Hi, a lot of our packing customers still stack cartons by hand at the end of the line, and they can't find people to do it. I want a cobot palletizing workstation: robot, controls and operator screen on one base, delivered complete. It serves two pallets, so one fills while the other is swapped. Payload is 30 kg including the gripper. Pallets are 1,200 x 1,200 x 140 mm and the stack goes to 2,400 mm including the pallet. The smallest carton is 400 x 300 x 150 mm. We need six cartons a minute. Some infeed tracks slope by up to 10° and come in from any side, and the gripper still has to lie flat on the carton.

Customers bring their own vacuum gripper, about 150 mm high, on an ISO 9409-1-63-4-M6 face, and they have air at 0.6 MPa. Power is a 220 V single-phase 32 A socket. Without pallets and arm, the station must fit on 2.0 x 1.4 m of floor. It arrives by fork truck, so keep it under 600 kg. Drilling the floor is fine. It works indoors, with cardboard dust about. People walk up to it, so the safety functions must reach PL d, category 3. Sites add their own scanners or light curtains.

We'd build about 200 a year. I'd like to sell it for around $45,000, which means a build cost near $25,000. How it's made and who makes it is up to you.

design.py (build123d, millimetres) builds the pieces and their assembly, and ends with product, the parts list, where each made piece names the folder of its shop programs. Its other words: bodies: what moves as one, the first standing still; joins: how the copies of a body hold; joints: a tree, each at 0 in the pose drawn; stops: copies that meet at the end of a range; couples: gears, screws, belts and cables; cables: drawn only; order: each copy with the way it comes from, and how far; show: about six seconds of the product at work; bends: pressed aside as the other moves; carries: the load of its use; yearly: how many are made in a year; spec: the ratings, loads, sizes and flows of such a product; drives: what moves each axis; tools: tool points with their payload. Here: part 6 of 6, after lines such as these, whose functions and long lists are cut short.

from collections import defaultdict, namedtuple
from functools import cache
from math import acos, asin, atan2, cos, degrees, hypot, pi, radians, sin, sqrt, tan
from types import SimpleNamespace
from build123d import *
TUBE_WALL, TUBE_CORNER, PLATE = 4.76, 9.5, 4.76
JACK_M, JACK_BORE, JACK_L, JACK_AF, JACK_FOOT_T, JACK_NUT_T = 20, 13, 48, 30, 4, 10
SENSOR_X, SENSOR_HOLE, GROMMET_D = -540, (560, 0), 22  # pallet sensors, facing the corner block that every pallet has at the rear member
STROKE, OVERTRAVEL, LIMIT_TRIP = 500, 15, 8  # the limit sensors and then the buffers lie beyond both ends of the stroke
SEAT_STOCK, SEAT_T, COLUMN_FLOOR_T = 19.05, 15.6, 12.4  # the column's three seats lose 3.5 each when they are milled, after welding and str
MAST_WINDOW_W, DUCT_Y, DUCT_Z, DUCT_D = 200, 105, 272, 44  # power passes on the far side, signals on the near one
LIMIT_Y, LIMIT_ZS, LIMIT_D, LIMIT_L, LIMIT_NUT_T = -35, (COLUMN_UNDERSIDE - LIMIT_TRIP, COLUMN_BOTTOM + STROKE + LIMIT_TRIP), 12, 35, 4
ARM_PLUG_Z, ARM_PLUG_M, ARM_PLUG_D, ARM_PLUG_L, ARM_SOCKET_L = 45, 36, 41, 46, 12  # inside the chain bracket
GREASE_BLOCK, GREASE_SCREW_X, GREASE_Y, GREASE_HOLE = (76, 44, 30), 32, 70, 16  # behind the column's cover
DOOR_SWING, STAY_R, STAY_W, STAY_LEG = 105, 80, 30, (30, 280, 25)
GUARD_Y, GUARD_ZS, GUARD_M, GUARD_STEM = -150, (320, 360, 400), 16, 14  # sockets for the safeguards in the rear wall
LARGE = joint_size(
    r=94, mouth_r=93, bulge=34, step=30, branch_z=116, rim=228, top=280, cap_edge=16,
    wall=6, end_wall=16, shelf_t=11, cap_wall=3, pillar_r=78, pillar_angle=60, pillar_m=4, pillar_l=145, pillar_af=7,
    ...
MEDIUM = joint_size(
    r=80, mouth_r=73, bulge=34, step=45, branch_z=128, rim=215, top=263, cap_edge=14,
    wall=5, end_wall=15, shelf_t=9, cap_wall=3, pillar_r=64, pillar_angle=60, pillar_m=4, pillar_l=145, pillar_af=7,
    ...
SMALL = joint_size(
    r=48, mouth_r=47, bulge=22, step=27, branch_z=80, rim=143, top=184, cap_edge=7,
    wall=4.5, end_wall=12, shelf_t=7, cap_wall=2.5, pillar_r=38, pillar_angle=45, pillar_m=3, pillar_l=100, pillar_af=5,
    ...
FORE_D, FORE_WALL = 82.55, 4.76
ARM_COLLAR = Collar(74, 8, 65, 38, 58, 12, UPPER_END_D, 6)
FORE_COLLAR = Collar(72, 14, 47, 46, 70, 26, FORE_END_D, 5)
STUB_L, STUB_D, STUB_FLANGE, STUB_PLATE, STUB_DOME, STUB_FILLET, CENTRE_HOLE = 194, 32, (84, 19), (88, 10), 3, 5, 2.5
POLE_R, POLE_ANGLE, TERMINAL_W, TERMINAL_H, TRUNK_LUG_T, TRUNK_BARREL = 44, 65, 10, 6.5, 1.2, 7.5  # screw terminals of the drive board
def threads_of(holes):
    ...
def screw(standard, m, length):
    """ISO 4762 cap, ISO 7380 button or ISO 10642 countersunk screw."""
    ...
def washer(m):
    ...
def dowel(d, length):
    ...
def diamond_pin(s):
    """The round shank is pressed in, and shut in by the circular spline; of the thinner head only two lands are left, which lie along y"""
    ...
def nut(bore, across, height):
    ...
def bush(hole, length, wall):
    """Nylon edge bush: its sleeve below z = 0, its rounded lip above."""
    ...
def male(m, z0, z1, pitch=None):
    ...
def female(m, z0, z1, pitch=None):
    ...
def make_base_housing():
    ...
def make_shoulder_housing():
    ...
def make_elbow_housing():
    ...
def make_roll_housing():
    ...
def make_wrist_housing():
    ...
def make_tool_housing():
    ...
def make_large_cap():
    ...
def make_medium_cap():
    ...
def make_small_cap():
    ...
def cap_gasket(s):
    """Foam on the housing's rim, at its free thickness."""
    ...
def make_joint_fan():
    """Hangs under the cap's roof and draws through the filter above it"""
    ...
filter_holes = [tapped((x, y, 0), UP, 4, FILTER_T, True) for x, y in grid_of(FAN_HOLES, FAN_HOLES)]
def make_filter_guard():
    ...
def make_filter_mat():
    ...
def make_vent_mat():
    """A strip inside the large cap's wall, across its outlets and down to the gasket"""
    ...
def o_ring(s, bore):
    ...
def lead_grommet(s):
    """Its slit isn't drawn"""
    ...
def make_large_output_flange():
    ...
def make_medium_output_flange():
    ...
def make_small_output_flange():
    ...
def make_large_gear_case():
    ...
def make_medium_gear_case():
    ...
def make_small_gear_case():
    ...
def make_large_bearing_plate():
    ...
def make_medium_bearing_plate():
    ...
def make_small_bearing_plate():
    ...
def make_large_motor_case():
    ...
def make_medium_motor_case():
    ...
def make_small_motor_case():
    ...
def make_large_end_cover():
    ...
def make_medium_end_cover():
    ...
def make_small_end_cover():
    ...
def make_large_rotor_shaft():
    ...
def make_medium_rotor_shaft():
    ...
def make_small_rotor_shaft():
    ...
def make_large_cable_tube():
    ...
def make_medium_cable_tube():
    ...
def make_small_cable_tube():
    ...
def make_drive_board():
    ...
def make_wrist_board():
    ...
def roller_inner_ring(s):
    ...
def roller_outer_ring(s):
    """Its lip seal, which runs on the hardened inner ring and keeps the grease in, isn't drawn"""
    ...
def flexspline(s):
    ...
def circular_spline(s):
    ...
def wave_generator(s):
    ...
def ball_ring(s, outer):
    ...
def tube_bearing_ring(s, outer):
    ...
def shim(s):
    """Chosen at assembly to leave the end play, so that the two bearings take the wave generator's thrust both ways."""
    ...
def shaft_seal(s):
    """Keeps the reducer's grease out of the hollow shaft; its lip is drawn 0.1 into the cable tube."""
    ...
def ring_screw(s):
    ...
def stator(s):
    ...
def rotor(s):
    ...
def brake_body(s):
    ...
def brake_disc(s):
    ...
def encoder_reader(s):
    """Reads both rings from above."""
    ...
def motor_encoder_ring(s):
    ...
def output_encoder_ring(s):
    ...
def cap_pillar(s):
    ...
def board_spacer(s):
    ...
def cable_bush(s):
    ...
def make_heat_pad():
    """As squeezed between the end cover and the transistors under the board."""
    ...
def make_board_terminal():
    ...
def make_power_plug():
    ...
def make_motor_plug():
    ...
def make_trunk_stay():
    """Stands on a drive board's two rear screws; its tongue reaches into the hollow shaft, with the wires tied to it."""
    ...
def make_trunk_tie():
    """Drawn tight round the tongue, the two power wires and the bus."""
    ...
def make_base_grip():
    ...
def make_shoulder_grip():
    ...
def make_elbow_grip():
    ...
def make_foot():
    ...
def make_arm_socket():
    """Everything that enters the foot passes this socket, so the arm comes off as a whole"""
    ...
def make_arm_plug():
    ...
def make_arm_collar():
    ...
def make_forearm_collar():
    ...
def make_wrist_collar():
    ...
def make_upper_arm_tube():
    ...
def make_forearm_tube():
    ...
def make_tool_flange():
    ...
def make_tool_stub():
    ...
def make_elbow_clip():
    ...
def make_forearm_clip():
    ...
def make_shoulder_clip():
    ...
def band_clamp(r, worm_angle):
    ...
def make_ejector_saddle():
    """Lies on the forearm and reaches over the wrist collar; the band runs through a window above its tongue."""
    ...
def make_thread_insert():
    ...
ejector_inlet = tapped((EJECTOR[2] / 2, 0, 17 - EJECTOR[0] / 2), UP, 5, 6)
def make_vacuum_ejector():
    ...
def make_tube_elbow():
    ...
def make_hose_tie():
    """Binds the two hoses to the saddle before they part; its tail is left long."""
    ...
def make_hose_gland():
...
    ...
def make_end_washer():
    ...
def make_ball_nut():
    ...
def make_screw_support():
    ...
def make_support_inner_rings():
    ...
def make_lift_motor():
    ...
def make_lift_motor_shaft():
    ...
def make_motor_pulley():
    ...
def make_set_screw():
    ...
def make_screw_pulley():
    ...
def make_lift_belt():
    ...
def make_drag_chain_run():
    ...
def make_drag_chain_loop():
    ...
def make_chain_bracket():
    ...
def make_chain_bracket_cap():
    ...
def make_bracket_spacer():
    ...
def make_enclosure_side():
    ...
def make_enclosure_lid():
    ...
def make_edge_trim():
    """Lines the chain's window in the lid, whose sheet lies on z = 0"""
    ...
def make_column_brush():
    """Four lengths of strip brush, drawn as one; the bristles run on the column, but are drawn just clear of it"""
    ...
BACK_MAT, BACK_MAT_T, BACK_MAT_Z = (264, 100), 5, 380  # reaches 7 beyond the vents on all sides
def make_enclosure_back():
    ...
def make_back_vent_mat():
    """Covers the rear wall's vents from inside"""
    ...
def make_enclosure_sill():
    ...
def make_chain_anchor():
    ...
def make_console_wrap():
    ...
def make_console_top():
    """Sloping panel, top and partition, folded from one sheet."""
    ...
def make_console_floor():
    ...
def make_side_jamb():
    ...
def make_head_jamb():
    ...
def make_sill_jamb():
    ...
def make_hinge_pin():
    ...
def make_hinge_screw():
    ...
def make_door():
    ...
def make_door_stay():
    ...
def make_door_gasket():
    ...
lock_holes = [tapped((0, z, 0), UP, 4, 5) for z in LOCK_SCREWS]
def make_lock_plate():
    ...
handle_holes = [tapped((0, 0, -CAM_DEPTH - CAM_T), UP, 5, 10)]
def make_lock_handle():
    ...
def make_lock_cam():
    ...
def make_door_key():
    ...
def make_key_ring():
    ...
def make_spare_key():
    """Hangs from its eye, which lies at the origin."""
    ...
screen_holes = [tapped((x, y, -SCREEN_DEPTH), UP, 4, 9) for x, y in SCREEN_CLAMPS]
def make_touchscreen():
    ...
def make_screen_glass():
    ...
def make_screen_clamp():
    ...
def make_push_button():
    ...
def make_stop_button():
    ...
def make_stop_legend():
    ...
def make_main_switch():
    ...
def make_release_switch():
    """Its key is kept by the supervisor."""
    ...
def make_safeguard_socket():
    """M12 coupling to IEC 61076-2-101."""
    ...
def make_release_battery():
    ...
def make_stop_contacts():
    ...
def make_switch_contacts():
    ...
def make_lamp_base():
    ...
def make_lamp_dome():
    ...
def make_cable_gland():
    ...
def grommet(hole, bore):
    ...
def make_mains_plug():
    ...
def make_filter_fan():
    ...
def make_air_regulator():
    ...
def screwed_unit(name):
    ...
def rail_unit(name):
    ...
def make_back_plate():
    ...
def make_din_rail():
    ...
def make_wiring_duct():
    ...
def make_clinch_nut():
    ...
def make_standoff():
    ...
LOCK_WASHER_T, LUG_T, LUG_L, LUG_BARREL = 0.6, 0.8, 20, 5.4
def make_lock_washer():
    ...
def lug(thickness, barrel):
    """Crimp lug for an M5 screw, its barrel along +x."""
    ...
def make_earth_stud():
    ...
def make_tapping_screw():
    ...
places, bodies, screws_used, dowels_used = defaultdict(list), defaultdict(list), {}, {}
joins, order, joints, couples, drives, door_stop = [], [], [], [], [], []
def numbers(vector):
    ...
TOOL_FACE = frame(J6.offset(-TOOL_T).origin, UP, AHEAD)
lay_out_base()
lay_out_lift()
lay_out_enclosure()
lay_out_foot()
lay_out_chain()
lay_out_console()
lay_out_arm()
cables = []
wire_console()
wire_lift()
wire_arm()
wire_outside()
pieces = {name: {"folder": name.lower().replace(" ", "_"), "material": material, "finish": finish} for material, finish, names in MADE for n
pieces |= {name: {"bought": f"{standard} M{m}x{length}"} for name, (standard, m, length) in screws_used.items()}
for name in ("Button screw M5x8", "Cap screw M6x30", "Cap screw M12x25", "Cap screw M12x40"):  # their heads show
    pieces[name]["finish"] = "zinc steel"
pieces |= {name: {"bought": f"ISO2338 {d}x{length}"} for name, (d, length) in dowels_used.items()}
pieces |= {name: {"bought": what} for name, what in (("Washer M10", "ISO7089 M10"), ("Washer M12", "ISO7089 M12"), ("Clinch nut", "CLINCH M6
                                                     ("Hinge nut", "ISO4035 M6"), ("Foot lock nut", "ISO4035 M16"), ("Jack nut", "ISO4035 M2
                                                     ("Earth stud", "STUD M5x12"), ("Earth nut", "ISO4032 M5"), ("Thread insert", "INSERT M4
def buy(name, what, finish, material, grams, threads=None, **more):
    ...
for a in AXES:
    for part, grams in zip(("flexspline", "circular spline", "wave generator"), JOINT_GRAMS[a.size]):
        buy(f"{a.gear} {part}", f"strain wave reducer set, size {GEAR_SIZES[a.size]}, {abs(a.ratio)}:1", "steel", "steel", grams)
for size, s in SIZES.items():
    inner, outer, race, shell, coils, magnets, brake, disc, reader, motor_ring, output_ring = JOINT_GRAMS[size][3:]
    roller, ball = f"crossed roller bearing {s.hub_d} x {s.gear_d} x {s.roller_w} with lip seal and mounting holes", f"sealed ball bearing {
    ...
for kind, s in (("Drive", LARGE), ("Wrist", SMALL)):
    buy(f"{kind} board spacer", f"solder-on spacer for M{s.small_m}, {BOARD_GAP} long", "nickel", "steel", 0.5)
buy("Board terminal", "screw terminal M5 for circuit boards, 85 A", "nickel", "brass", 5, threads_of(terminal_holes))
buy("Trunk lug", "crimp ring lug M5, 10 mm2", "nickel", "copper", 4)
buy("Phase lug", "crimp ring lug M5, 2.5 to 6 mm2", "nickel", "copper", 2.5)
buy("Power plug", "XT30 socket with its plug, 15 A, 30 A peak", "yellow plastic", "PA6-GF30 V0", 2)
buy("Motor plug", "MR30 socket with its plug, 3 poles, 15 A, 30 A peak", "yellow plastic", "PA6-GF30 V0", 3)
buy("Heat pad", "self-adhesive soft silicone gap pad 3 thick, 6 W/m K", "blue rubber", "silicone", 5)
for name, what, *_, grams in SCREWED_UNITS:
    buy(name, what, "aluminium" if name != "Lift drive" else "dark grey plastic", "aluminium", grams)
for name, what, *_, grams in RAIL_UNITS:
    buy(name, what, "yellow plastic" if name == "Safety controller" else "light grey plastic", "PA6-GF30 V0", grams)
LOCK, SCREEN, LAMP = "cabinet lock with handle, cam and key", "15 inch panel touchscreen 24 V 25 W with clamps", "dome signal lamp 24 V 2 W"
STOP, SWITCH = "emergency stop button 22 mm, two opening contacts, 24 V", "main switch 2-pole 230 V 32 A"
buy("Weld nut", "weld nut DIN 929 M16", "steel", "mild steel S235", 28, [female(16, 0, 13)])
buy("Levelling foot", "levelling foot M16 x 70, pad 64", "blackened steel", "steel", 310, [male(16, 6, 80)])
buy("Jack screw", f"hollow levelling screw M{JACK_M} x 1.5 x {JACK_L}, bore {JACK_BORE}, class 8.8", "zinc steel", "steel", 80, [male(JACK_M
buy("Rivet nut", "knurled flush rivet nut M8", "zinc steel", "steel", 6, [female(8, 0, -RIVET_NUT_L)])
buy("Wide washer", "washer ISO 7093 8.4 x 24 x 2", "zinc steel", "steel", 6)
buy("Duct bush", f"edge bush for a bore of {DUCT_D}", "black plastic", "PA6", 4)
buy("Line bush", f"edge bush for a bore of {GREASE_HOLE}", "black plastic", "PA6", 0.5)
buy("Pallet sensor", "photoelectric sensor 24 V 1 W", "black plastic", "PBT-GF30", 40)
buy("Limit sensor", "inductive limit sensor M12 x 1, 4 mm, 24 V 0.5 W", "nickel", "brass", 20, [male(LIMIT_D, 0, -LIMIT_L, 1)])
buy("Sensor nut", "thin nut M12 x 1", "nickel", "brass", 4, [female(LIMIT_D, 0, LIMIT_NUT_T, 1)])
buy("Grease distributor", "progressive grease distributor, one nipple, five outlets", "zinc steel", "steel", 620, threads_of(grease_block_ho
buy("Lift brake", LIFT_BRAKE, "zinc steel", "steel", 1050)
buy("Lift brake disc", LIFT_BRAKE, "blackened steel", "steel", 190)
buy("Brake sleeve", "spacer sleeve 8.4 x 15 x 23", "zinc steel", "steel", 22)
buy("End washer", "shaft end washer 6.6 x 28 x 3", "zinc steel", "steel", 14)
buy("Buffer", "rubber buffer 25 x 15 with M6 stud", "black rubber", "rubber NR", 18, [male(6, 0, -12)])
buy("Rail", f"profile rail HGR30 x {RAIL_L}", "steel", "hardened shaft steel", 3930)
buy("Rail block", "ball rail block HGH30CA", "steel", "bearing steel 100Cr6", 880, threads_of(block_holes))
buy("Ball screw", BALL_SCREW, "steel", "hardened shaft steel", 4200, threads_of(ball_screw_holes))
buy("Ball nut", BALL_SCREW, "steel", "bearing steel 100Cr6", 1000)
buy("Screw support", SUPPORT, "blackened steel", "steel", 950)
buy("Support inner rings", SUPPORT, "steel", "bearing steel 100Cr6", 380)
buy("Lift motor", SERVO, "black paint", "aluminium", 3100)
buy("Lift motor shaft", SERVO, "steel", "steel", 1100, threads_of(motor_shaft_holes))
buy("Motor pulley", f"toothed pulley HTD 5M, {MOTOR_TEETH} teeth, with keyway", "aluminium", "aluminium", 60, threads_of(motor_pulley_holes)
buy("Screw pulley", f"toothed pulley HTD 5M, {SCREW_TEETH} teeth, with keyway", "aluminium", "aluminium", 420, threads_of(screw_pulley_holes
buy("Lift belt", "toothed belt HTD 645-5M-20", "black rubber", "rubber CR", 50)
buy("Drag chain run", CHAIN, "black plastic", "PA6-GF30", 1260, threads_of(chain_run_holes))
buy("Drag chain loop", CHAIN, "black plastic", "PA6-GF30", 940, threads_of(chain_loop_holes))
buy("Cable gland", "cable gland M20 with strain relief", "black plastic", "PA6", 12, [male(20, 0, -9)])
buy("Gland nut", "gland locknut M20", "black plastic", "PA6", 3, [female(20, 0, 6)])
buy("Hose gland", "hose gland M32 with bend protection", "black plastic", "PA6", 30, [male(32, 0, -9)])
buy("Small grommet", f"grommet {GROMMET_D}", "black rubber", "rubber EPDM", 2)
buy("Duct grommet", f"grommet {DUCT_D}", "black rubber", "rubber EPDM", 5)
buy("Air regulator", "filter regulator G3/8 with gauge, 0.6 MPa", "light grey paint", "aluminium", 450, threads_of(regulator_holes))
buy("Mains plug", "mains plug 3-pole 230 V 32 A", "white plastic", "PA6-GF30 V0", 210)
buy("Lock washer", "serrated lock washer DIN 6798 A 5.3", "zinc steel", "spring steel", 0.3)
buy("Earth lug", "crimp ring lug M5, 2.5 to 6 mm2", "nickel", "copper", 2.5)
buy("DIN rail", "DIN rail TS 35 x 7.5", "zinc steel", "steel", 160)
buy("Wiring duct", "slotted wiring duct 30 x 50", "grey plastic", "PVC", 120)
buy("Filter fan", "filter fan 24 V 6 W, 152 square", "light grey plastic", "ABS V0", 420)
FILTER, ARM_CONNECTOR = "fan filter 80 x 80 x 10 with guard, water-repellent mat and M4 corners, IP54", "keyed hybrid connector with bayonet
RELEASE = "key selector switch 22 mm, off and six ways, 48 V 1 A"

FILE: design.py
buy("Joint fan", "fan 12 V 2 W, 80 x 80 x 10", "black plastic", "PBT-GF30", 32)
buy("Filter guard", FILTER, "black plastic", "ABS V0", 22, threads_of(filter_holes))
buy("Filter mat", FILTER, "#1c1d20 rubber", "foam", 1)
buy("Vent mat", "self-adhesive water-repellent filter strip 18 x 2.5, IP54", "#1c1d20 rubber", "foam", 0.5)
buy("Back vent mat", f"self-adhesive water-repellent filter mat {BACK_MAT[0]} x {BACK_MAT[1]} x {BACK_MAT_T}", "#1c1d20 rubber", "foam", 6)
buy("Column brush", "self-adhesive nylon strip brush, four mitred lengths", "black plastic", "PA6", 55)
buy("Edge trim", "edge trim for sheet of 1.5", "black rubber", "rubber EPDM", 10)
buy("Trunk tie", "cable tie 100 x 3.6 with a low head", "black plastic", "PA6", 0.4, flexible=True)
buy("Arm socket", ARM_CONNECTOR, "black plastic", "PA6-GF30 V0", 85, [male(ARM_PLUG_M, 0, -ARM_SOCKET_L)])
buy("Arm plug", ARM_CONNECTOR, "black plastic", "PA6-GF30 V0", 95)
buy("Safeguard socket", "panel socket M12, 8 poles, 24 V 2 A", "nickel", "brass", 25, [male(GUARD_M, 0, -GUARD_STEM, 1.5)])
buy("Socket nut", "panel nut M16 x 1.5", "nickel", "brass", 3, [female(GUARD_M, 0, 3, 1.5)])
buy("Release switch", RELEASE, "nickel", "zinc", 50, [male(22, 0, -16)])
buy("Release contacts", RELEASE, "dark grey plastic", "PA6-GF30 V0", 45, [female(22, 0, 16)])
buy("Release battery", "sealed lead battery unit 48 V 1.2 Ah with 24 V charger, 2 A fuse and pulsed output", "dark grey paint", "steel", 3000)
buy("Main switch", SWITCH, "red plastic", "PA6-GF30 V0", 50, [male(22, 0, -16)])
buy("Switch contacts", SWITCH, "dark grey plastic", "PA6-GF30 V0", 140, [female(22, 0, 16)])
buy("Stop button", STOP, "#d01828 plastic", "PA6-GF30 V0", 25, [male(22, 0, -16)])
buy("Stop contacts", STOP, "dark grey plastic", "PA6-GF30 V0", 40, [female(22, 0, 16)])
buy("Stop legend", "emergency stop legend disc 60", "#f2e03a plastic", "PC", 3)
buy("Push button", "flush push button 22 mm, 24 V", "stainless steel", "stainless steel 304", 30, [male(22, 0, -30)])
buy("Panel nut", "panel nut M22 x 1", "nickel", "brass", 6, [female(22, 0, 3)])
buy("Lamp base", LAMP, "#1d2a26 plastic", "ABS V0", 35, [male(22, 0, -18)])
buy("Lamp dome", LAMP, "white plastic", "PC", 20)
buy("Touchscreen", SCREEN, "black plastic", "aluminium", 3200, threads_of(screen_holes))
buy("Screen glass", SCREEN, "#a3bde2 plastic", "glass", 260)
buy("Screen clamp", SCREEN, "zinc steel", "steel", 35)
buy("Door gasket", "self-adhesive foam seal 16 x 10", "black rubber", "foam", 55)
buy("Hinge screw", "dog point screw ISO 4028 M6 x 16", "stainless steel", "stainless steel 304", 3, [male(6, 0, -12.75)])
buy("Lock plate", LOCK, "#dfe1df paint", "zinc", 130, threads_of(lock_holes))
buy("Lock handle", LOCK, "#dfe1df paint", "zinc", 85, threads_of(handle_holes))
buy("Lock cam", LOCK, "zinc steel", "steel", 28)
buy("Door key", LOCK, "#1848a8 plastic", "brass", 8)
buy("Key ring", "split key ring 20", "nickel", "spring steel", 0.6)
buy("Spare key", "spare key of the cabinet lock", "nickel", "brass", 7)
buy("Hose tie", "cable tie 250 x 3.6", "black plastic", "PA6", 1, flexible=True)
buy("Upper band", "worm drive band clamp 120-140 x 14", "stainless steel", "stainless steel 304", 45, flexible=True)
buy("Collar band", "worm drive band clamp 90-110 x 14", "stainless steel", "stainless steel 304", 38, flexible=True)
buy("Forearm band", "worm drive band clamp 80-100 x 14", "stainless steel", "stainless steel 304", 35, flexible=True)
buy("Vacuum ejector", "vacuum ejector with 24 V 2 W pilot valves and vacuum switch", "black plastic", "PBT-GF30", 190, threads_of([ejector_inlet]))
buy("Tube elbow", "long swivel push-in elbow M5 for a tube of 6", "#2a3fd0 plastic", "PBT-GF30", 7, [male(5, 0, -4)])


def copies(name, part):
    return [place * part for place in places[name]]


if __name__ == "__main__":
    assembly = Compound(children=[
        *copies("Rear cross member", make_rear_cross_member()),  # Rear cross member
        *copies("Anchor block", make_anchor_block()),  # Anchor block
        *copies("Weld nut", nut(16, 24, 13)),  # Weld nut
        *copies("Cross member cap", make_cross_member_cap()),  # Cross member cap
        *copies("Front cross member", make_front_cross_member()),  # Front cross member
        *copies("Deck rail", make_deck_rail()),  # Deck rail
        *copies("Deck end", make_deck_end()),  # Deck end
        *copies("Deck bolster", make_deck_bolster()),  # Deck bolster
        *copies("Deck plate", make_deck_plate()),  # Deck plate
        *copies("Bracket pad", make_bracket_pad()),  # Bracket pad
        *copies("Rivet nut", make_rivet_nut()),  # Rivet nut
        *copies("Levelling foot", make_levelling_foot()),  # Levelling foot
        *copies("Foot lock nut", nut(16, 24, 8)),  # Foot lock nut
        *copies("Jack screw", make_jack_screw()),  # Jack screw
        *copies("Jack nut", nut(JACK_M, JACK_AF, JACK_NUT_T)),  # Jack nut
        *copies("Floor bracket", make_floor_bracket()),  # Floor bracket
        *copies("Washer M12", washer(12)),  # Washer M12
        *copies("Guide bar", make_guide_bar()),  # Guide bar
        *copies("Guide bar plate", make_guide_bar_plate()),  # Guide bar plate
        *copies("Pallet sensor", make_pallet_sensor()),  # Pallet sensor
        *copies("Lift base", make_lift_base()),  # Lift base
        *copies("Mast", make_mast()),  # Mast
        *copies("Mast cheek", make_mast_cheek()),  # Mast cheek
        *copies("Lock washer", make_lock_washer()),  # Lock washer
        *copies("Earth lug", lug(LUG_T, LUG_BARREL)),  # Earth lug
        *copies("Duct bush", bush(DUCT_D, SEAT_T, 1.5)),  # Duct bush
        *copies("Line bush", bush(GREASE_HOLE, TUBE_WALL + 1, 1)),  # Line bush
        *copies("Rail", make_rail()),  # Rail
        *copies("Rail block", make_rail_block()),  # Rail block
        *copies("Stop block", make_stop_block()),  # Stop block
        *copies("Buffer", make_buffer()),  # Buffer
        *copies("Limit sensor", make_limit_sensor()),  # Limit sensor
        *copies("Sensor nut", nut(LIMIT_D, 17, LIMIT_NUT_T)),  # Sensor nut
        *copies("Drive post", make_drive_post()),  # Drive post
        *copies("Column", make_column()),  # Column
        *copies("Column top", make_column_top()),  # Column top
        *copies("Column bottom", make_column_bottom()),  # Column bottom
        *copies("Carriage", make_carriage()),  # Carriage
        *copies("Grease distributor", make_grease_distributor()),  # Grease distributor
        *copies("Ball screw", make_ball_screw()),  # Ball screw
        *copies("Ball nut", make_ball_nut()),  # Ball nut
        *copies("Drive plate", make_drive_plate()),  # Drive plate
        *copies("Support inner rings", make_support_inner_rings()),  # Support inner rings
        *copies("Screw support", make_screw_support()),  # Screw support
        *copies("Brake sleeve", make_brake_sleeve()),  # Brake sleeve
        *copies("Lift brake", make_lift_brake()),  # Lift brake
        *copies("Lift brake disc", make_lift_brake_disc()),  # Lift brake disc
        *copies("Motor plate", make_motor_plate()),  # Motor plate
        *copies("Wide washer", washer(8)),  # Wide washer
        *copies("Lift motor shaft", make_lift_motor_shaft()),  # Lift motor shaft
        *copies("Lift motor", make_lift_motor()),  # Lift motor
        *copies("Screw pulley", make_screw_pulley()),  # Screw pulley
        *copies("Set screw", make_set_screw()),  # Set screw
        *copies("End washer", make_end_washer()),  # End washer
        *copies("Motor pulley", make_motor_pulley()),  # Motor pulley
        *copies("Lift belt", make_lift_belt()),  # Lift belt
        *copies("Washer M10", washer(10)),  # Washer M10
        *copies("Enclosure side", make_enclosure_side()),  # Enclosure side
        *copies("Enclosure sill", make_enclosure_sill()),  # Enclosure sill

        *copies("Chain anchor", make_chain_anchor()),  # Chain anchor
        *copies("Enclosure lid", make_enclosure_lid()),  # Enclosure lid
        *copies("Edge trim", make_edge_trim()),  # Edge trim
        *copies("Column brush", make_column_brush()),  # Column brush
        *copies("Clinch nut", make_clinch_nut()),  # Clinch nut
        *copies("Earth stud", make_earth_stud()),  # Earth stud
        *copies("Earth nut", nut(5, 8, 4.7)),  # Earth nut
        *copies("Column cover", make_column_cover()),  # Column cover
        *copies("Bracket spacer", make_bracket_spacer()),  # Bracket spacer
        *copies("Chain bracket", make_chain_bracket()),  # Chain bracket
        *copies("Chain bracket cap", make_chain_bracket_cap()),  # Chain bracket cap
        *copies("Drag chain run", make_drag_chain_run()),  # Drag chain run
        *copies("Drag chain loop", make_drag_chain_loop()),  # Drag chain loop
        *copies("Enclosure back", make_enclosure_back()),  # Enclosure back
        *copies("Back vent mat", make_back_vent_mat()),  # Back vent mat
        *copies("Cable gland", make_cable_gland()),  # Cable gland
        *copies("Gland nut", nut(20, 26, 6)),  # Gland nut
        *copies("Safeguard socket", make_safeguard_socket()),  # Safeguard socket
        *copies("Socket nut", nut(GUARD_M, 20, 3)),  # Socket nut
        *copies("Air regulator", make_air_regulator()),  # Air regulator
        *copies("Mains plug", make_mains_plug()),  # Mains plug
        *copies("Console wrap", make_console_wrap()),  # Console wrap
        *copies("Sill jamb", make_sill_jamb()),  # Sill jamb
        *copies("Head jamb", make_head_jamb()),  # Head jamb
        *copies("Side jamb", make_side_jamb()),  # Side jamb
        *copies("Console top", make_console_top()),  # Console top
        *copies("Console floor", make_console_floor()),  # Console floor
        *copies("Standoff", make_standoff()),  # Standoff
        *copies("Duct grommet", grommet(DUCT_D, DUCT_D - 5)),  # Duct grommet
        *copies("Small grommet", grommet(GROMMET_D, 11)),  # Small grommet
        *copies("Main switch", make_main_switch()),  # Main switch
        *copies("Switch contacts", make_switch_contacts()),  # Switch contacts
        *copies("Release switch", make_release_switch()),  # Release switch
        *copies("Release contacts", make_stop_contacts()),  # Release contacts
        *copies("Release battery", make_release_battery()),  # Release battery
        *copies("Lamp base", make_lamp_base()),  # Lamp base
        *copies("Lamp dome", make_lamp_dome()),  # Lamp dome
        *copies("Panel nut", nut(22, 26, 3)),  # Panel nut
        *copies("Stop legend", make_stop_legend()),  # Stop legend
        *copies("Stop button", make_stop_button()),  # Stop button
        *copies("Stop contacts", make_stop_contacts()),  # Stop contacts
        *copies("Push button", make_push_button()),  # Push button
        *copies("Touchscreen", make_touchscreen()),  # Touchscreen
        *copies("Screen glass", make_screen_glass()),  # Screen glass
        *copies("Screen clamp", make_screen_clamp()),  # Screen clamp
        *copies("Back plate", make_back_plate()),  # Back plate
        *copies("DIN rail", make_din_rail()),  # DIN rail
        *copies("Wiring duct", make_wiring_duct()),  # Wiring duct
        *copies("Arm supply", screwed_unit("Arm supply")),  # Arm supply
        *copies("Motion controller", screwed_unit("Motion controller")),  # Motion controller
        *copies("Lift drive", screwed_unit("Lift drive")),  # Lift drive
        *copies("Brake resistor", screwed_unit("Brake resistor")),  # Brake resistor
        *copies("Mains filter", screwed_unit("Mains filter")),  # Mains filter
        *copies("Breaker", rail_unit("Breaker")),  # Breaker
        *copies("Contactor", rail_unit("Contactor")),  # Contactor
        *copies("Lift breaker", rail_unit("Lift breaker")),  # Lift breaker
        *copies("Arm breaker", rail_unit("Arm breaker")),  # Arm breaker
        *copies("Earth fault relay", rail_unit("Earth fault relay")),  # Earth fault relay
        *copies("Safety controller", rail_unit("Safety controller")),  # Safety controller
        *copies("Control supply", rail_unit("Control supply")),  # Control supply
        *copies("Service gateway", rail_unit("Service gateway")),  # Service gateway
        *copies("Terminal row", rail_unit("Terminal row")),  # Terminal row
        *copies("Door gasket", make_door_gasket()),  # Door gasket
        *copies("Hinge pin", make_hinge_pin()),  # Hinge pin
        *copies("Door", make_door()),  # Door
        *copies("Door stay", make_door_stay()),  # Door stay
        *copies("Lock plate", make_lock_plate()),  # Lock plate
        *copies("Lock handle", make_lock_handle()),  # Lock handle
        *copies("Door key", make_door_key()),  # Door key
        *copies("Key ring", make_key_ring()),  # Key ring
        *copies("Spare key", make_spare_key()),  # Spare key
        *copies("Hinge screw", make_hinge_screw()),  # Hinge screw
        *copies("Hinge nut", nut(6, 10, 3.2)),  # Hinge nut
        *copies("Lock cam", make_lock_cam()),  # Lock cam
        *copies("Filter fan", make_filter_fan()),  # Filter fan
        *copies("Tapping screw", make_tapping_screw()),  # Tapping screw
        *copies("Foot", make_foot()),  # Foot
        *copies("Hose gland", make_hose_gland()),  # Hose gland
        *copies("Arm socket", make_arm_socket()),  # Arm socket
        *copies("Arm plug", make_arm_plug()),  # Arm plug
        *copies("Base grip", make_base_grip()),  # Base grip
        *copies("Shoulder grip", make_shoulder_grip()),  # Shoulder grip
        *copies("Elbow grip", make_elbow_grip()),  # Elbow grip
        *copies("Large output flange", make_large_output_flange()),  # Large output flange
        *copies("Large hub O-ring", o_ring(LARGE, LARGE.hub_d)),  # Large hub O-ring
        *copies("Large spigot O-ring", o_ring(LARGE, LARGE.spigot_d)),  # Large spigot O-ring
        *copies("Large cable bush", cable_bush(LARGE)),  # Large cable bush
        *copies("Large roller inner ring", roller_inner_ring(LARGE)),  # Large roller inner ring
        *copies("Large roller outer ring", roller_outer_ring(LARGE)),  # Large roller outer ring
        *copies("Base flexspline", flexspline(LARGE)),  # Base flexspline
        *copies("Large gear case", make_large_gear_case()),  # Large gear case
        *copies("Base circular spline", circular_spline(LARGE)),  # Base circular spline
        *copies("Large bearing plate", make_large_bearing_plate()),  # Large bearing plate
        *copies("Large ball inner ring", ball_ring(LARGE, False)),  # Large ball inner ring
        *copies("Large ball outer ring", ball_ring(LARGE, True)),  # Large ball outer ring
        *copies("Large rotor shaft", make_large_rotor_shaft()),  # Large rotor shaft
        *copies("Large shaft seal", shaft_seal(LARGE)),  # Large shaft seal
        *copies("Base wave generator", wave_generator(LARGE)),  # Base wave generator
        *copies("Large rotor", rotor(LARGE)),  # Large rotor
        *copies("Large motor case", make_large_motor_case()),  # Large motor case
        *copies("Large shim", shim(LARGE)),  # Large shim
        *copies("Large stator", stator(LARGE)),  # Large stator
        *copies("Base housing", make_base_housing()),  # Base housing
        *copies("Large brake disc", brake_disc(LARGE)),  # Large brake disc
        *copies("Large brake", brake_body(LARGE)),  # Large brake
        *copies("Large motor encoder ring", motor_encoder_ring(LARGE)),  # Large motor encoder ring
        *copies("Large cable tube", make_large_cable_tube()),  # Large cable tube
        *copies("Large encoder reader", encoder_reader(LARGE)),  # Large encoder reader
        *copies("Large output encoder ring", output_encoder_ring(LARGE)),  # Large output encoder ring
        *copies("Large end cover", make_large_end_cover()),  # Large end cover
        *copies("Large lead grommet", lead_grommet(LARGE)),  # Large lead grommet
        *copies("Large tube bearing inner ring", tube_bearing_ring(LARGE, False)),  # Large tube bearing inner ring
        *copies("Large tube bearing outer ring", tube_bearing_ring(LARGE, True)),  # Large tube bearing outer ring
        *copies("Large ring screw", ring_screw(LARGE)),  # Large ring screw
        *copies("Drive board", make_drive_board()),  # Drive board
        *copies("Drive board spacer", board_spacer(LARGE)),  # Drive board spacer
        *copies("Power plug", make_power_plug()),  # Power plug
        *copies("Board terminal", make_board_terminal()),  # Board terminal
        *copies("Heat pad", make_heat_pad()),  # Heat pad
        *copies("Trunk lug", lug(TRUNK_LUG_T, TRUNK_BARREL)),  # Trunk lug
        *copies("Phase lug", lug(LUG_T, LUG_BARREL)),  # Phase lug
        *copies("Trunk stay", make_trunk_stay()),  # Trunk stay
        *copies("Trunk tie", make_trunk_tie()),  # Trunk tie
        *copies("Large cap pillar", cap_pillar(LARGE)),  # Large cap pillar
        *copies("Shoulder flexspline", flexspline(LARGE)),  # Shoulder flexspline
        *copies("Shoulder circular spline", circular_spline(LARGE)),  # Shoulder circular spline
        *copies("Shoulder wave generator", wave_generator(LARGE)),  # Shoulder wave generator
        *copies("Shoulder housing", make_shoulder_housing()),  # Shoulder housing
        *copies("Arm collar", make_arm_collar()),  # Arm collar
        *copies("Upper arm tube", make_upper_arm_tube()),  # Upper arm tube
        *copies("Forearm collar", make_forearm_collar()),  # Forearm collar
        *copies("Medium output flange", make_medium_output_flange()),  # Medium output flange
        *copies("Medium hub O-ring", o_ring(MEDIUM, MEDIUM.hub_d)),  # Medium hub O-ring
        *copies("Medium spigot O-ring", o_ring(MEDIUM, MEDIUM.spigot_d)),  # Medium spigot O-ring
        *copies("Medium cable bush", cable_bush(MEDIUM)),  # Medium cable bush
        *copies("Medium roller inner ring", roller_inner_ring(MEDIUM)),  # Medium roller inner ring
        *copies("Medium roller outer ring", roller_outer_ring(MEDIUM)),  # Medium roller outer ring
        *copies("Roll flexspline", flexspline(MEDIUM)),  # Roll flexspline
        *copies("Medium gear case", make_medium_gear_case()),  # Medium gear case
        *copies("Roll circular spline", circular_spline(MEDIUM)),  # Roll circular spline
        *copies("Medium bearing plate", make_medium_bearing_plate()),  # Medium bearing plate
        *copies("Medium ball inner ring", ball_ring(MEDIUM, False)),  # Medium ball inner ring
        *copies("Medium ball outer ring", ball_ring(MEDIUM, True)),  # Medium ball outer ring
        *copies("Medium rotor shaft", make_medium_rotor_shaft()),  # Medium rotor shaft
        *copies("Medium shaft seal", shaft_seal(MEDIUM)),  # Medium shaft seal
        *copies("Roll wave generator", wave_generator(MEDIUM)),  # Roll wave generator
        *copies("Medium rotor", rotor(MEDIUM)),  # Medium rotor
        *copies("Medium motor case", make_medium_motor_case()),  # Medium motor case
        *copies("Medium shim", shim(MEDIUM)),  # Medium shim
        *copies("Medium stator", stator(MEDIUM)),  # Medium stator
        *copies("Elbow housing", make_elbow_housing()),  # Elbow housing
        *copies("Roll housing", make_roll_housing()),  # Roll housing
        *copies("Medium brake disc", brake_disc(MEDIUM)),  # Medium brake disc
        *copies("Medium brake", brake_body(MEDIUM)),  # Medium brake
        *copies("Medium motor encoder ring", motor_encoder_ring(MEDIUM)),  # Medium motor encoder ring
        *copies("Medium cable tube", make_medium_cable_tube()),  # Medium cable tube
        *copies("Medium encoder reader", encoder_reader(MEDIUM)),  # Medium encoder reader
        *copies("Medium output encoder ring", output_encoder_ring(MEDIUM)),  # Medium output encoder ring
        *copies("Medium end cover", make_medium_end_cover()),  # Medium end cover
        *copies("Medium lead grommet", lead_grommet(MEDIUM)),  # Medium lead grommet
        *copies("Medium tube bearing inner ring", tube_bearing_ring(MEDIUM, False)),  # Medium tube bearing inner ring
        *copies("Medium tube bearing outer ring", tube_bearing_ring(MEDIUM, True)),  # Medium tube bearing outer ring
        *copies("Medium ring screw", ring_screw(MEDIUM)),  # Medium ring screw
        *copies("Medium cap pillar", cap_pillar(MEDIUM)),  # Medium cap pillar
        *copies("Elbow flexspline", flexspline(MEDIUM)),  # Elbow flexspline
        *copies("Elbow circular spline", circular_spline(MEDIUM)),  # Elbow circular spline
        *copies("Elbow wave generator", wave_generator(MEDIUM)),  # Elbow wave generator
        *copies("Forearm tube", make_forearm_tube()),  # Forearm tube
        *copies("Tool flange", make_tool_flange()),  # Tool flange
        *copies("Small output flange", make_small_output_flange()),  # Small output flange
        *copies("Small hub O-ring", o_ring(SMALL, SMALL.hub_d)),  # Small hub O-ring
        *copies("Small spigot O-ring", o_ring(SMALL, SMALL.spigot_d)),  # Small spigot O-ring
        *copies("Small roller inner ring", roller_inner_ring(SMALL)),  # Small roller inner ring
        *copies("Small roller outer ring", roller_outer_ring(SMALL)),  # Small roller outer ring
        *copies("Wrist flexspline", flexspline(SMALL)),  # Wrist flexspline
        *copies("Small gear case", make_small_gear_case()),  # Small gear case
        *copies("Wrist circular spline", circular_spline(SMALL)),  # Wrist circular spline
        *copies("Small bearing plate", make_small_bearing_plate()),  # Small bearing plate
        *copies("Small ball inner ring", ball_ring(SMALL, False)),  # Small ball inner ring
        *copies("Small ball outer ring", ball_ring(SMALL, True)),  # Small ball outer ring
        *copies("Small rotor shaft", make_small_rotor_shaft()),  # Small rotor shaft
        *copies("Small shaft seal", shaft_seal(SMALL)),  # Small shaft seal
        *copies("Wrist wave generator", wave_generator(SMALL)),  # Wrist wave generator
        *copies("Small rotor", rotor(SMALL)),  # Small rotor
        *copies("Small motor case", make_small_motor_case()),  # Small motor case
        *copies("Small shim", shim(SMALL)),  # Small shim
        *copies("Small stator", stator(SMALL)),  # Small stator
        *copies("Wrist housing", make_wrist_housing()),  # Wrist housing
        *copies("Tool housing", make_tool_housing()),  # Tool housing
        *copies("Small brake disc", brake_disc(SMALL)),  # Small brake disc
        *copies("Small brake", brake_body(SMALL)),  # Small brake
        *copies("Small motor encoder ring", motor_encoder_ring(SMALL)),  # Small motor encoder ring
        *copies("Small cable tube", make_small_cable_tube()),  # Small cable tube
        *copies("Small encoder reader", encoder_reader(SMALL)),  # Small encoder reader
        *copies("Small output encoder ring", output_encoder_ring(SMALL)),  # Small output encoder ring
        *copies("Small end cover", make_small_end_cover()),  # Small end cover
        *copies("Small lead grommet", lead_grommet(SMALL)),  # Small lead grommet
        *copies("Small tube bearing inner ring", tube_bearing_ring(SMALL, False)),  # Small tube bearing inner ring
        *copies("Small tube bearing outer ring", tube_bearing_ring(SMALL, True)),  # Small tube bearing outer ring
        *copies("Small ring screw", ring_screw(SMALL)),  # Small ring screw
        *copies("Wrist board", make_wrist_board()),  # Wrist board
        *copies("Wrist board spacer", board_spacer(SMALL)),  # Wrist board spacer
        *copies("Motor plug", make_motor_plug()),  # Motor plug
        *copies("Small cap pillar", cap_pillar(SMALL)),  # Small cap pillar
        *copies("Small cable bush", cable_bush(SMALL)),  # Small cable bush
        *copies("Wrist collar", make_wrist_collar()),  # Wrist collar
        *copies("Large cap gasket", cap_gasket(LARGE)),  # Large cap gasket
        *copies("Large cap", make_large_cap()),  # Large cap
        *copies("Joint fan", make_joint_fan()),  # Joint fan
        *copies("Filter guard", make_filter_guard()),  # Filter guard
        *copies("Filter mat", make_filter_mat()),  # Filter mat
        *copies("Vent mat", make_vent_mat()),  # Vent mat
        *copies("Medium cap gasket", cap_gasket(MEDIUM)),  # Medium cap gasket
        *copies("Medium cap", make_medium_cap()),  # Medium cap
        *copies("Small cap gasket", cap_gasket(SMALL)),  # Small cap gasket
        *copies("Small cap", make_small_cap()),  # Small cap
        *copies("Tool stub", make_tool_stub()),  # Tool stub
        *copies("Shoulder clip", make_shoulder_clip()),  # Shoulder clip
        *copies("Elbow clip", make_elbow_clip()),  # Elbow clip
        *copies("Upper band", band_clamp(ARM_COLLAR.lip_r, -75)),  # Upper band
        *copies("Forearm clip", make_forearm_clip()),  # Forearm clip
        *copies("Collar band", band_clamp(FORE_COLLAR.lip_r, 110)),  # Collar band
        *copies("Ejector saddle", make_ejector_saddle()),  # Ejector saddle
        *copies("Forearm band", band_clamp(FORE_D / 2, 110)),  # Forearm band
        *copies("Thread insert", make_thread_insert()),  # Thread insert
        *copies("Vacuum ejector", make_vacuum_ejector()),  # Vacuum ejector
        *copies("Tube elbow", make_tube_elbow()),  # Tube elbow
        *copies("Hose tie", make_hose_tie()),  # Hose tie
        *copies("Dowel 4x12", dowel(4, 12)),  # Dowel 4x12
        *copies("Dowel 6x16", dowel(6, 16)),  # Dowel 6x16
        *copies("Dowel 8x20", dowel(8, 20)),  # Dowel 8x20
        *copies("Large diamond pin", diamond_pin(LARGE)),  # Large diamond pin
        *copies("Medium diamond pin", diamond_pin(MEDIUM)),  # Medium diamond pin
        *copies("Small diamond pin", diamond_pin(SMALL)),  # Small diamond pin
        *copies("Countersunk screw M3x40", screw("ISO10642", 3, 40)),  # Countersunk screw M3x40
        *copies("Countersunk screw M4x45", screw("ISO10642", 4, 45)),  # Countersunk screw M4x45
        *copies("Countersunk screw M4x50", screw("ISO10642", 4, 50)),  # Countersunk screw M4x50
        *copies("Countersunk screw M5x12", screw("ISO10642", 5, 12)),  # Countersunk screw M5x12
        *copies("Countersunk screw M5x16", screw("ISO10642", 5, 16)),  # Countersunk screw M5x16
        *copies("Countersunk screw M5x75", screw("ISO10642", 5, 75)),  # Countersunk screw M5x75
        *copies("Countersunk screw M6x12", screw("ISO10642", 6, 12)),  # Countersunk screw M6x12
        *copies("Countersunk screw M6x90", screw("ISO10642", 6, 90)),  # Countersunk screw M6x90
        *copies("Countersunk screw M8x35", screw("ISO10642", 8, 35)),  # Countersunk screw M8x35
        *copies("Countersunk screw M8x50", screw("ISO10642", 8, 50)),  # Countersunk screw M8x50
        *copies("Cap screw M3x6", screw("ISO4762", 3, 6)),  # Cap screw M3x6
        *copies("Cap screw M3x10", screw("ISO4762", 3, 10)),  # Cap screw M3x10
        *copies("Cap screw M3x16", screw("ISO4762", 3, 16)),  # Cap screw M3x16
        *copies("Cap screw M4x8", screw("ISO4762", 4, 8)),  # Cap screw M4x8
        *copies("Cap screw M4x10", screw("ISO4762", 4, 10)),  # Cap screw M4x10
        *copies("Cap screw M4x18", screw("ISO4762", 4, 18)),  # Cap screw M4x18
        *copies("Cap screw M4x25", screw("ISO4762", 4, 25)),  # Cap screw M4x25
        *copies("Cap screw M4x30", screw("ISO4762", 4, 30)),  # Cap screw M4x30
        *copies("Cap screw M5x12", screw("ISO4762", 5, 12)),  # Cap screw M5x12
        *copies("Cap screw M5x16", screw("ISO4762", 5, 16)),  # Cap screw M5x16
        *copies("Cap screw M6x14", screw("ISO4762", 6, 14)),  # Cap screw M6x14
        *copies("Cap screw M6x16", screw("ISO4762", 6, 16)),  # Cap screw M6x16
        *copies("Cap screw M6x30", screw("ISO4762", 6, 30)),  # Cap screw M6x30
        *copies("Cap screw M8x16", screw("ISO4762", 8, 16)),  # Cap screw M8x16
        *copies("Cap screw M8x20", screw("ISO4762", 8, 20)),  # Cap screw M8x20
        *copies("Cap screw M8x25", screw("ISO4762", 8, 25)),  # Cap screw M8x25
        *copies("Cap screw M8x35", screw("ISO4762", 8, 35)),  # Cap screw M8x35
        *copies("Cap screw M8x40", screw("ISO4762", 8, 40)),  # Cap screw M8x40
        *copies("Cap screw M8x45", screw("ISO4762", 8, 45)),  # Cap screw M8x45
        *copies("Cap screw M8x70", screw("ISO4762", 8, 70)),  # Cap screw M8x70
        *copies("Cap screw M10x20", screw("ISO4762", 10, 20)),  # Cap screw M10x20
        *copies("Cap screw M10x75", screw("ISO4762", 10, 75)),  # Cap screw M10x75
        *copies("Cap screw M12x25", screw("ISO4762", 12, 25)),  # Cap screw M12x25
        *copies("Cap screw M12x40", screw("ISO4762", 12, 40)),  # Cap screw M12x40
        *copies("Cap screw M14x25", screw("ISO4762", 14, 25)),  # Cap screw M14x25
        *copies("Cap screw M16x40", screw("ISO4762", 16, 40)),  # Cap screw M16x40
        *copies("Button screw M4x6", screw("ISO7380", 4, 6)),  # Button screw M4x6
        *copies("Button screw M4x8", screw("ISO7380", 4, 8)),  # Button screw M4x8
        *copies("Button screw M4x10", screw("ISO7380", 4, 10)),  # Button screw M4x10
        *copies("Button screw M4x20", screw("ISO7380", 4, 20)),  # Button screw M4x20
        *copies("Button screw M5x6", screw("ISO7380", 5, 6)),  # Button screw M5x6
        *copies("Button screw M5x8", screw("ISO7380", 5, 8)),  # Button screw M5x8
        *copies("Button screw M5x12", screw("ISO7380", 5, 12)),  # Button screw M5x12
        *copies("Button screw M6x12", screw("ISO7380", 6, 12)),  # Button screw M6x12
    ])

product = {
    "name": "Cobot palletizing workstation",
    "yearly": 200,
    "pieces": pieces,
    "bodies": dict(bodies),
    "joins": joins,
    "joints": joints,
    "couples": couples,
    "drives": drives,
    "stops": [{"joint": "lift", "at": -OVERTRAVEL, "between": ["Column bottom-1", "Buffer-1"]}, {"joint": "lift", "at": STROKE + OVERTRAVEL, "between": ["Column bottom-1", "Buffer-2"]},
              {"joint": "door", "at": DOOR_SWING, "between": door_stop}],
    "bends": [["Door gasket-1", "Door-1"]],
    "tools": [{"on": "Tool stub-1", "at": numbers(TOOL_FACE.offset(-STUB_L).origin), "payload_kg": 30}],
    "carries": [{"on": ["Tool stub-1"], "newtons": 295}],
    "cables": cables,
    "order": order,
    "show": [{"move": {"shoulder": 22, "elbow": -8, "wrist pitch": -14}, "seconds": 1},
             {"move": {"lift": 300, "shoulder": 0, "elbow": -10, "wrist pitch": 10}, "seconds": 1.5},
             {"move": {"lift": 450, "base": 95, "shoulder": 8, "elbow": -30, "forearm roll": 12, "wrist pitch": 22, "tool turn": -90}, "seconds": 1.3},
             {"move": {"shoulder": 28, "elbow": -24, "forearm roll": 0, "wrist pitch": -4, "tool turn": -173}, "seconds": 1},
             {"move": {"lift": 0, "base": 0, "shoulder": 0, "elbow": 0, "wrist pitch": 0, "tool turn": 0}, "seconds": 2.2}],
    "spec": {"grams": 500000, "volts": 220, "watts": 6700},
}
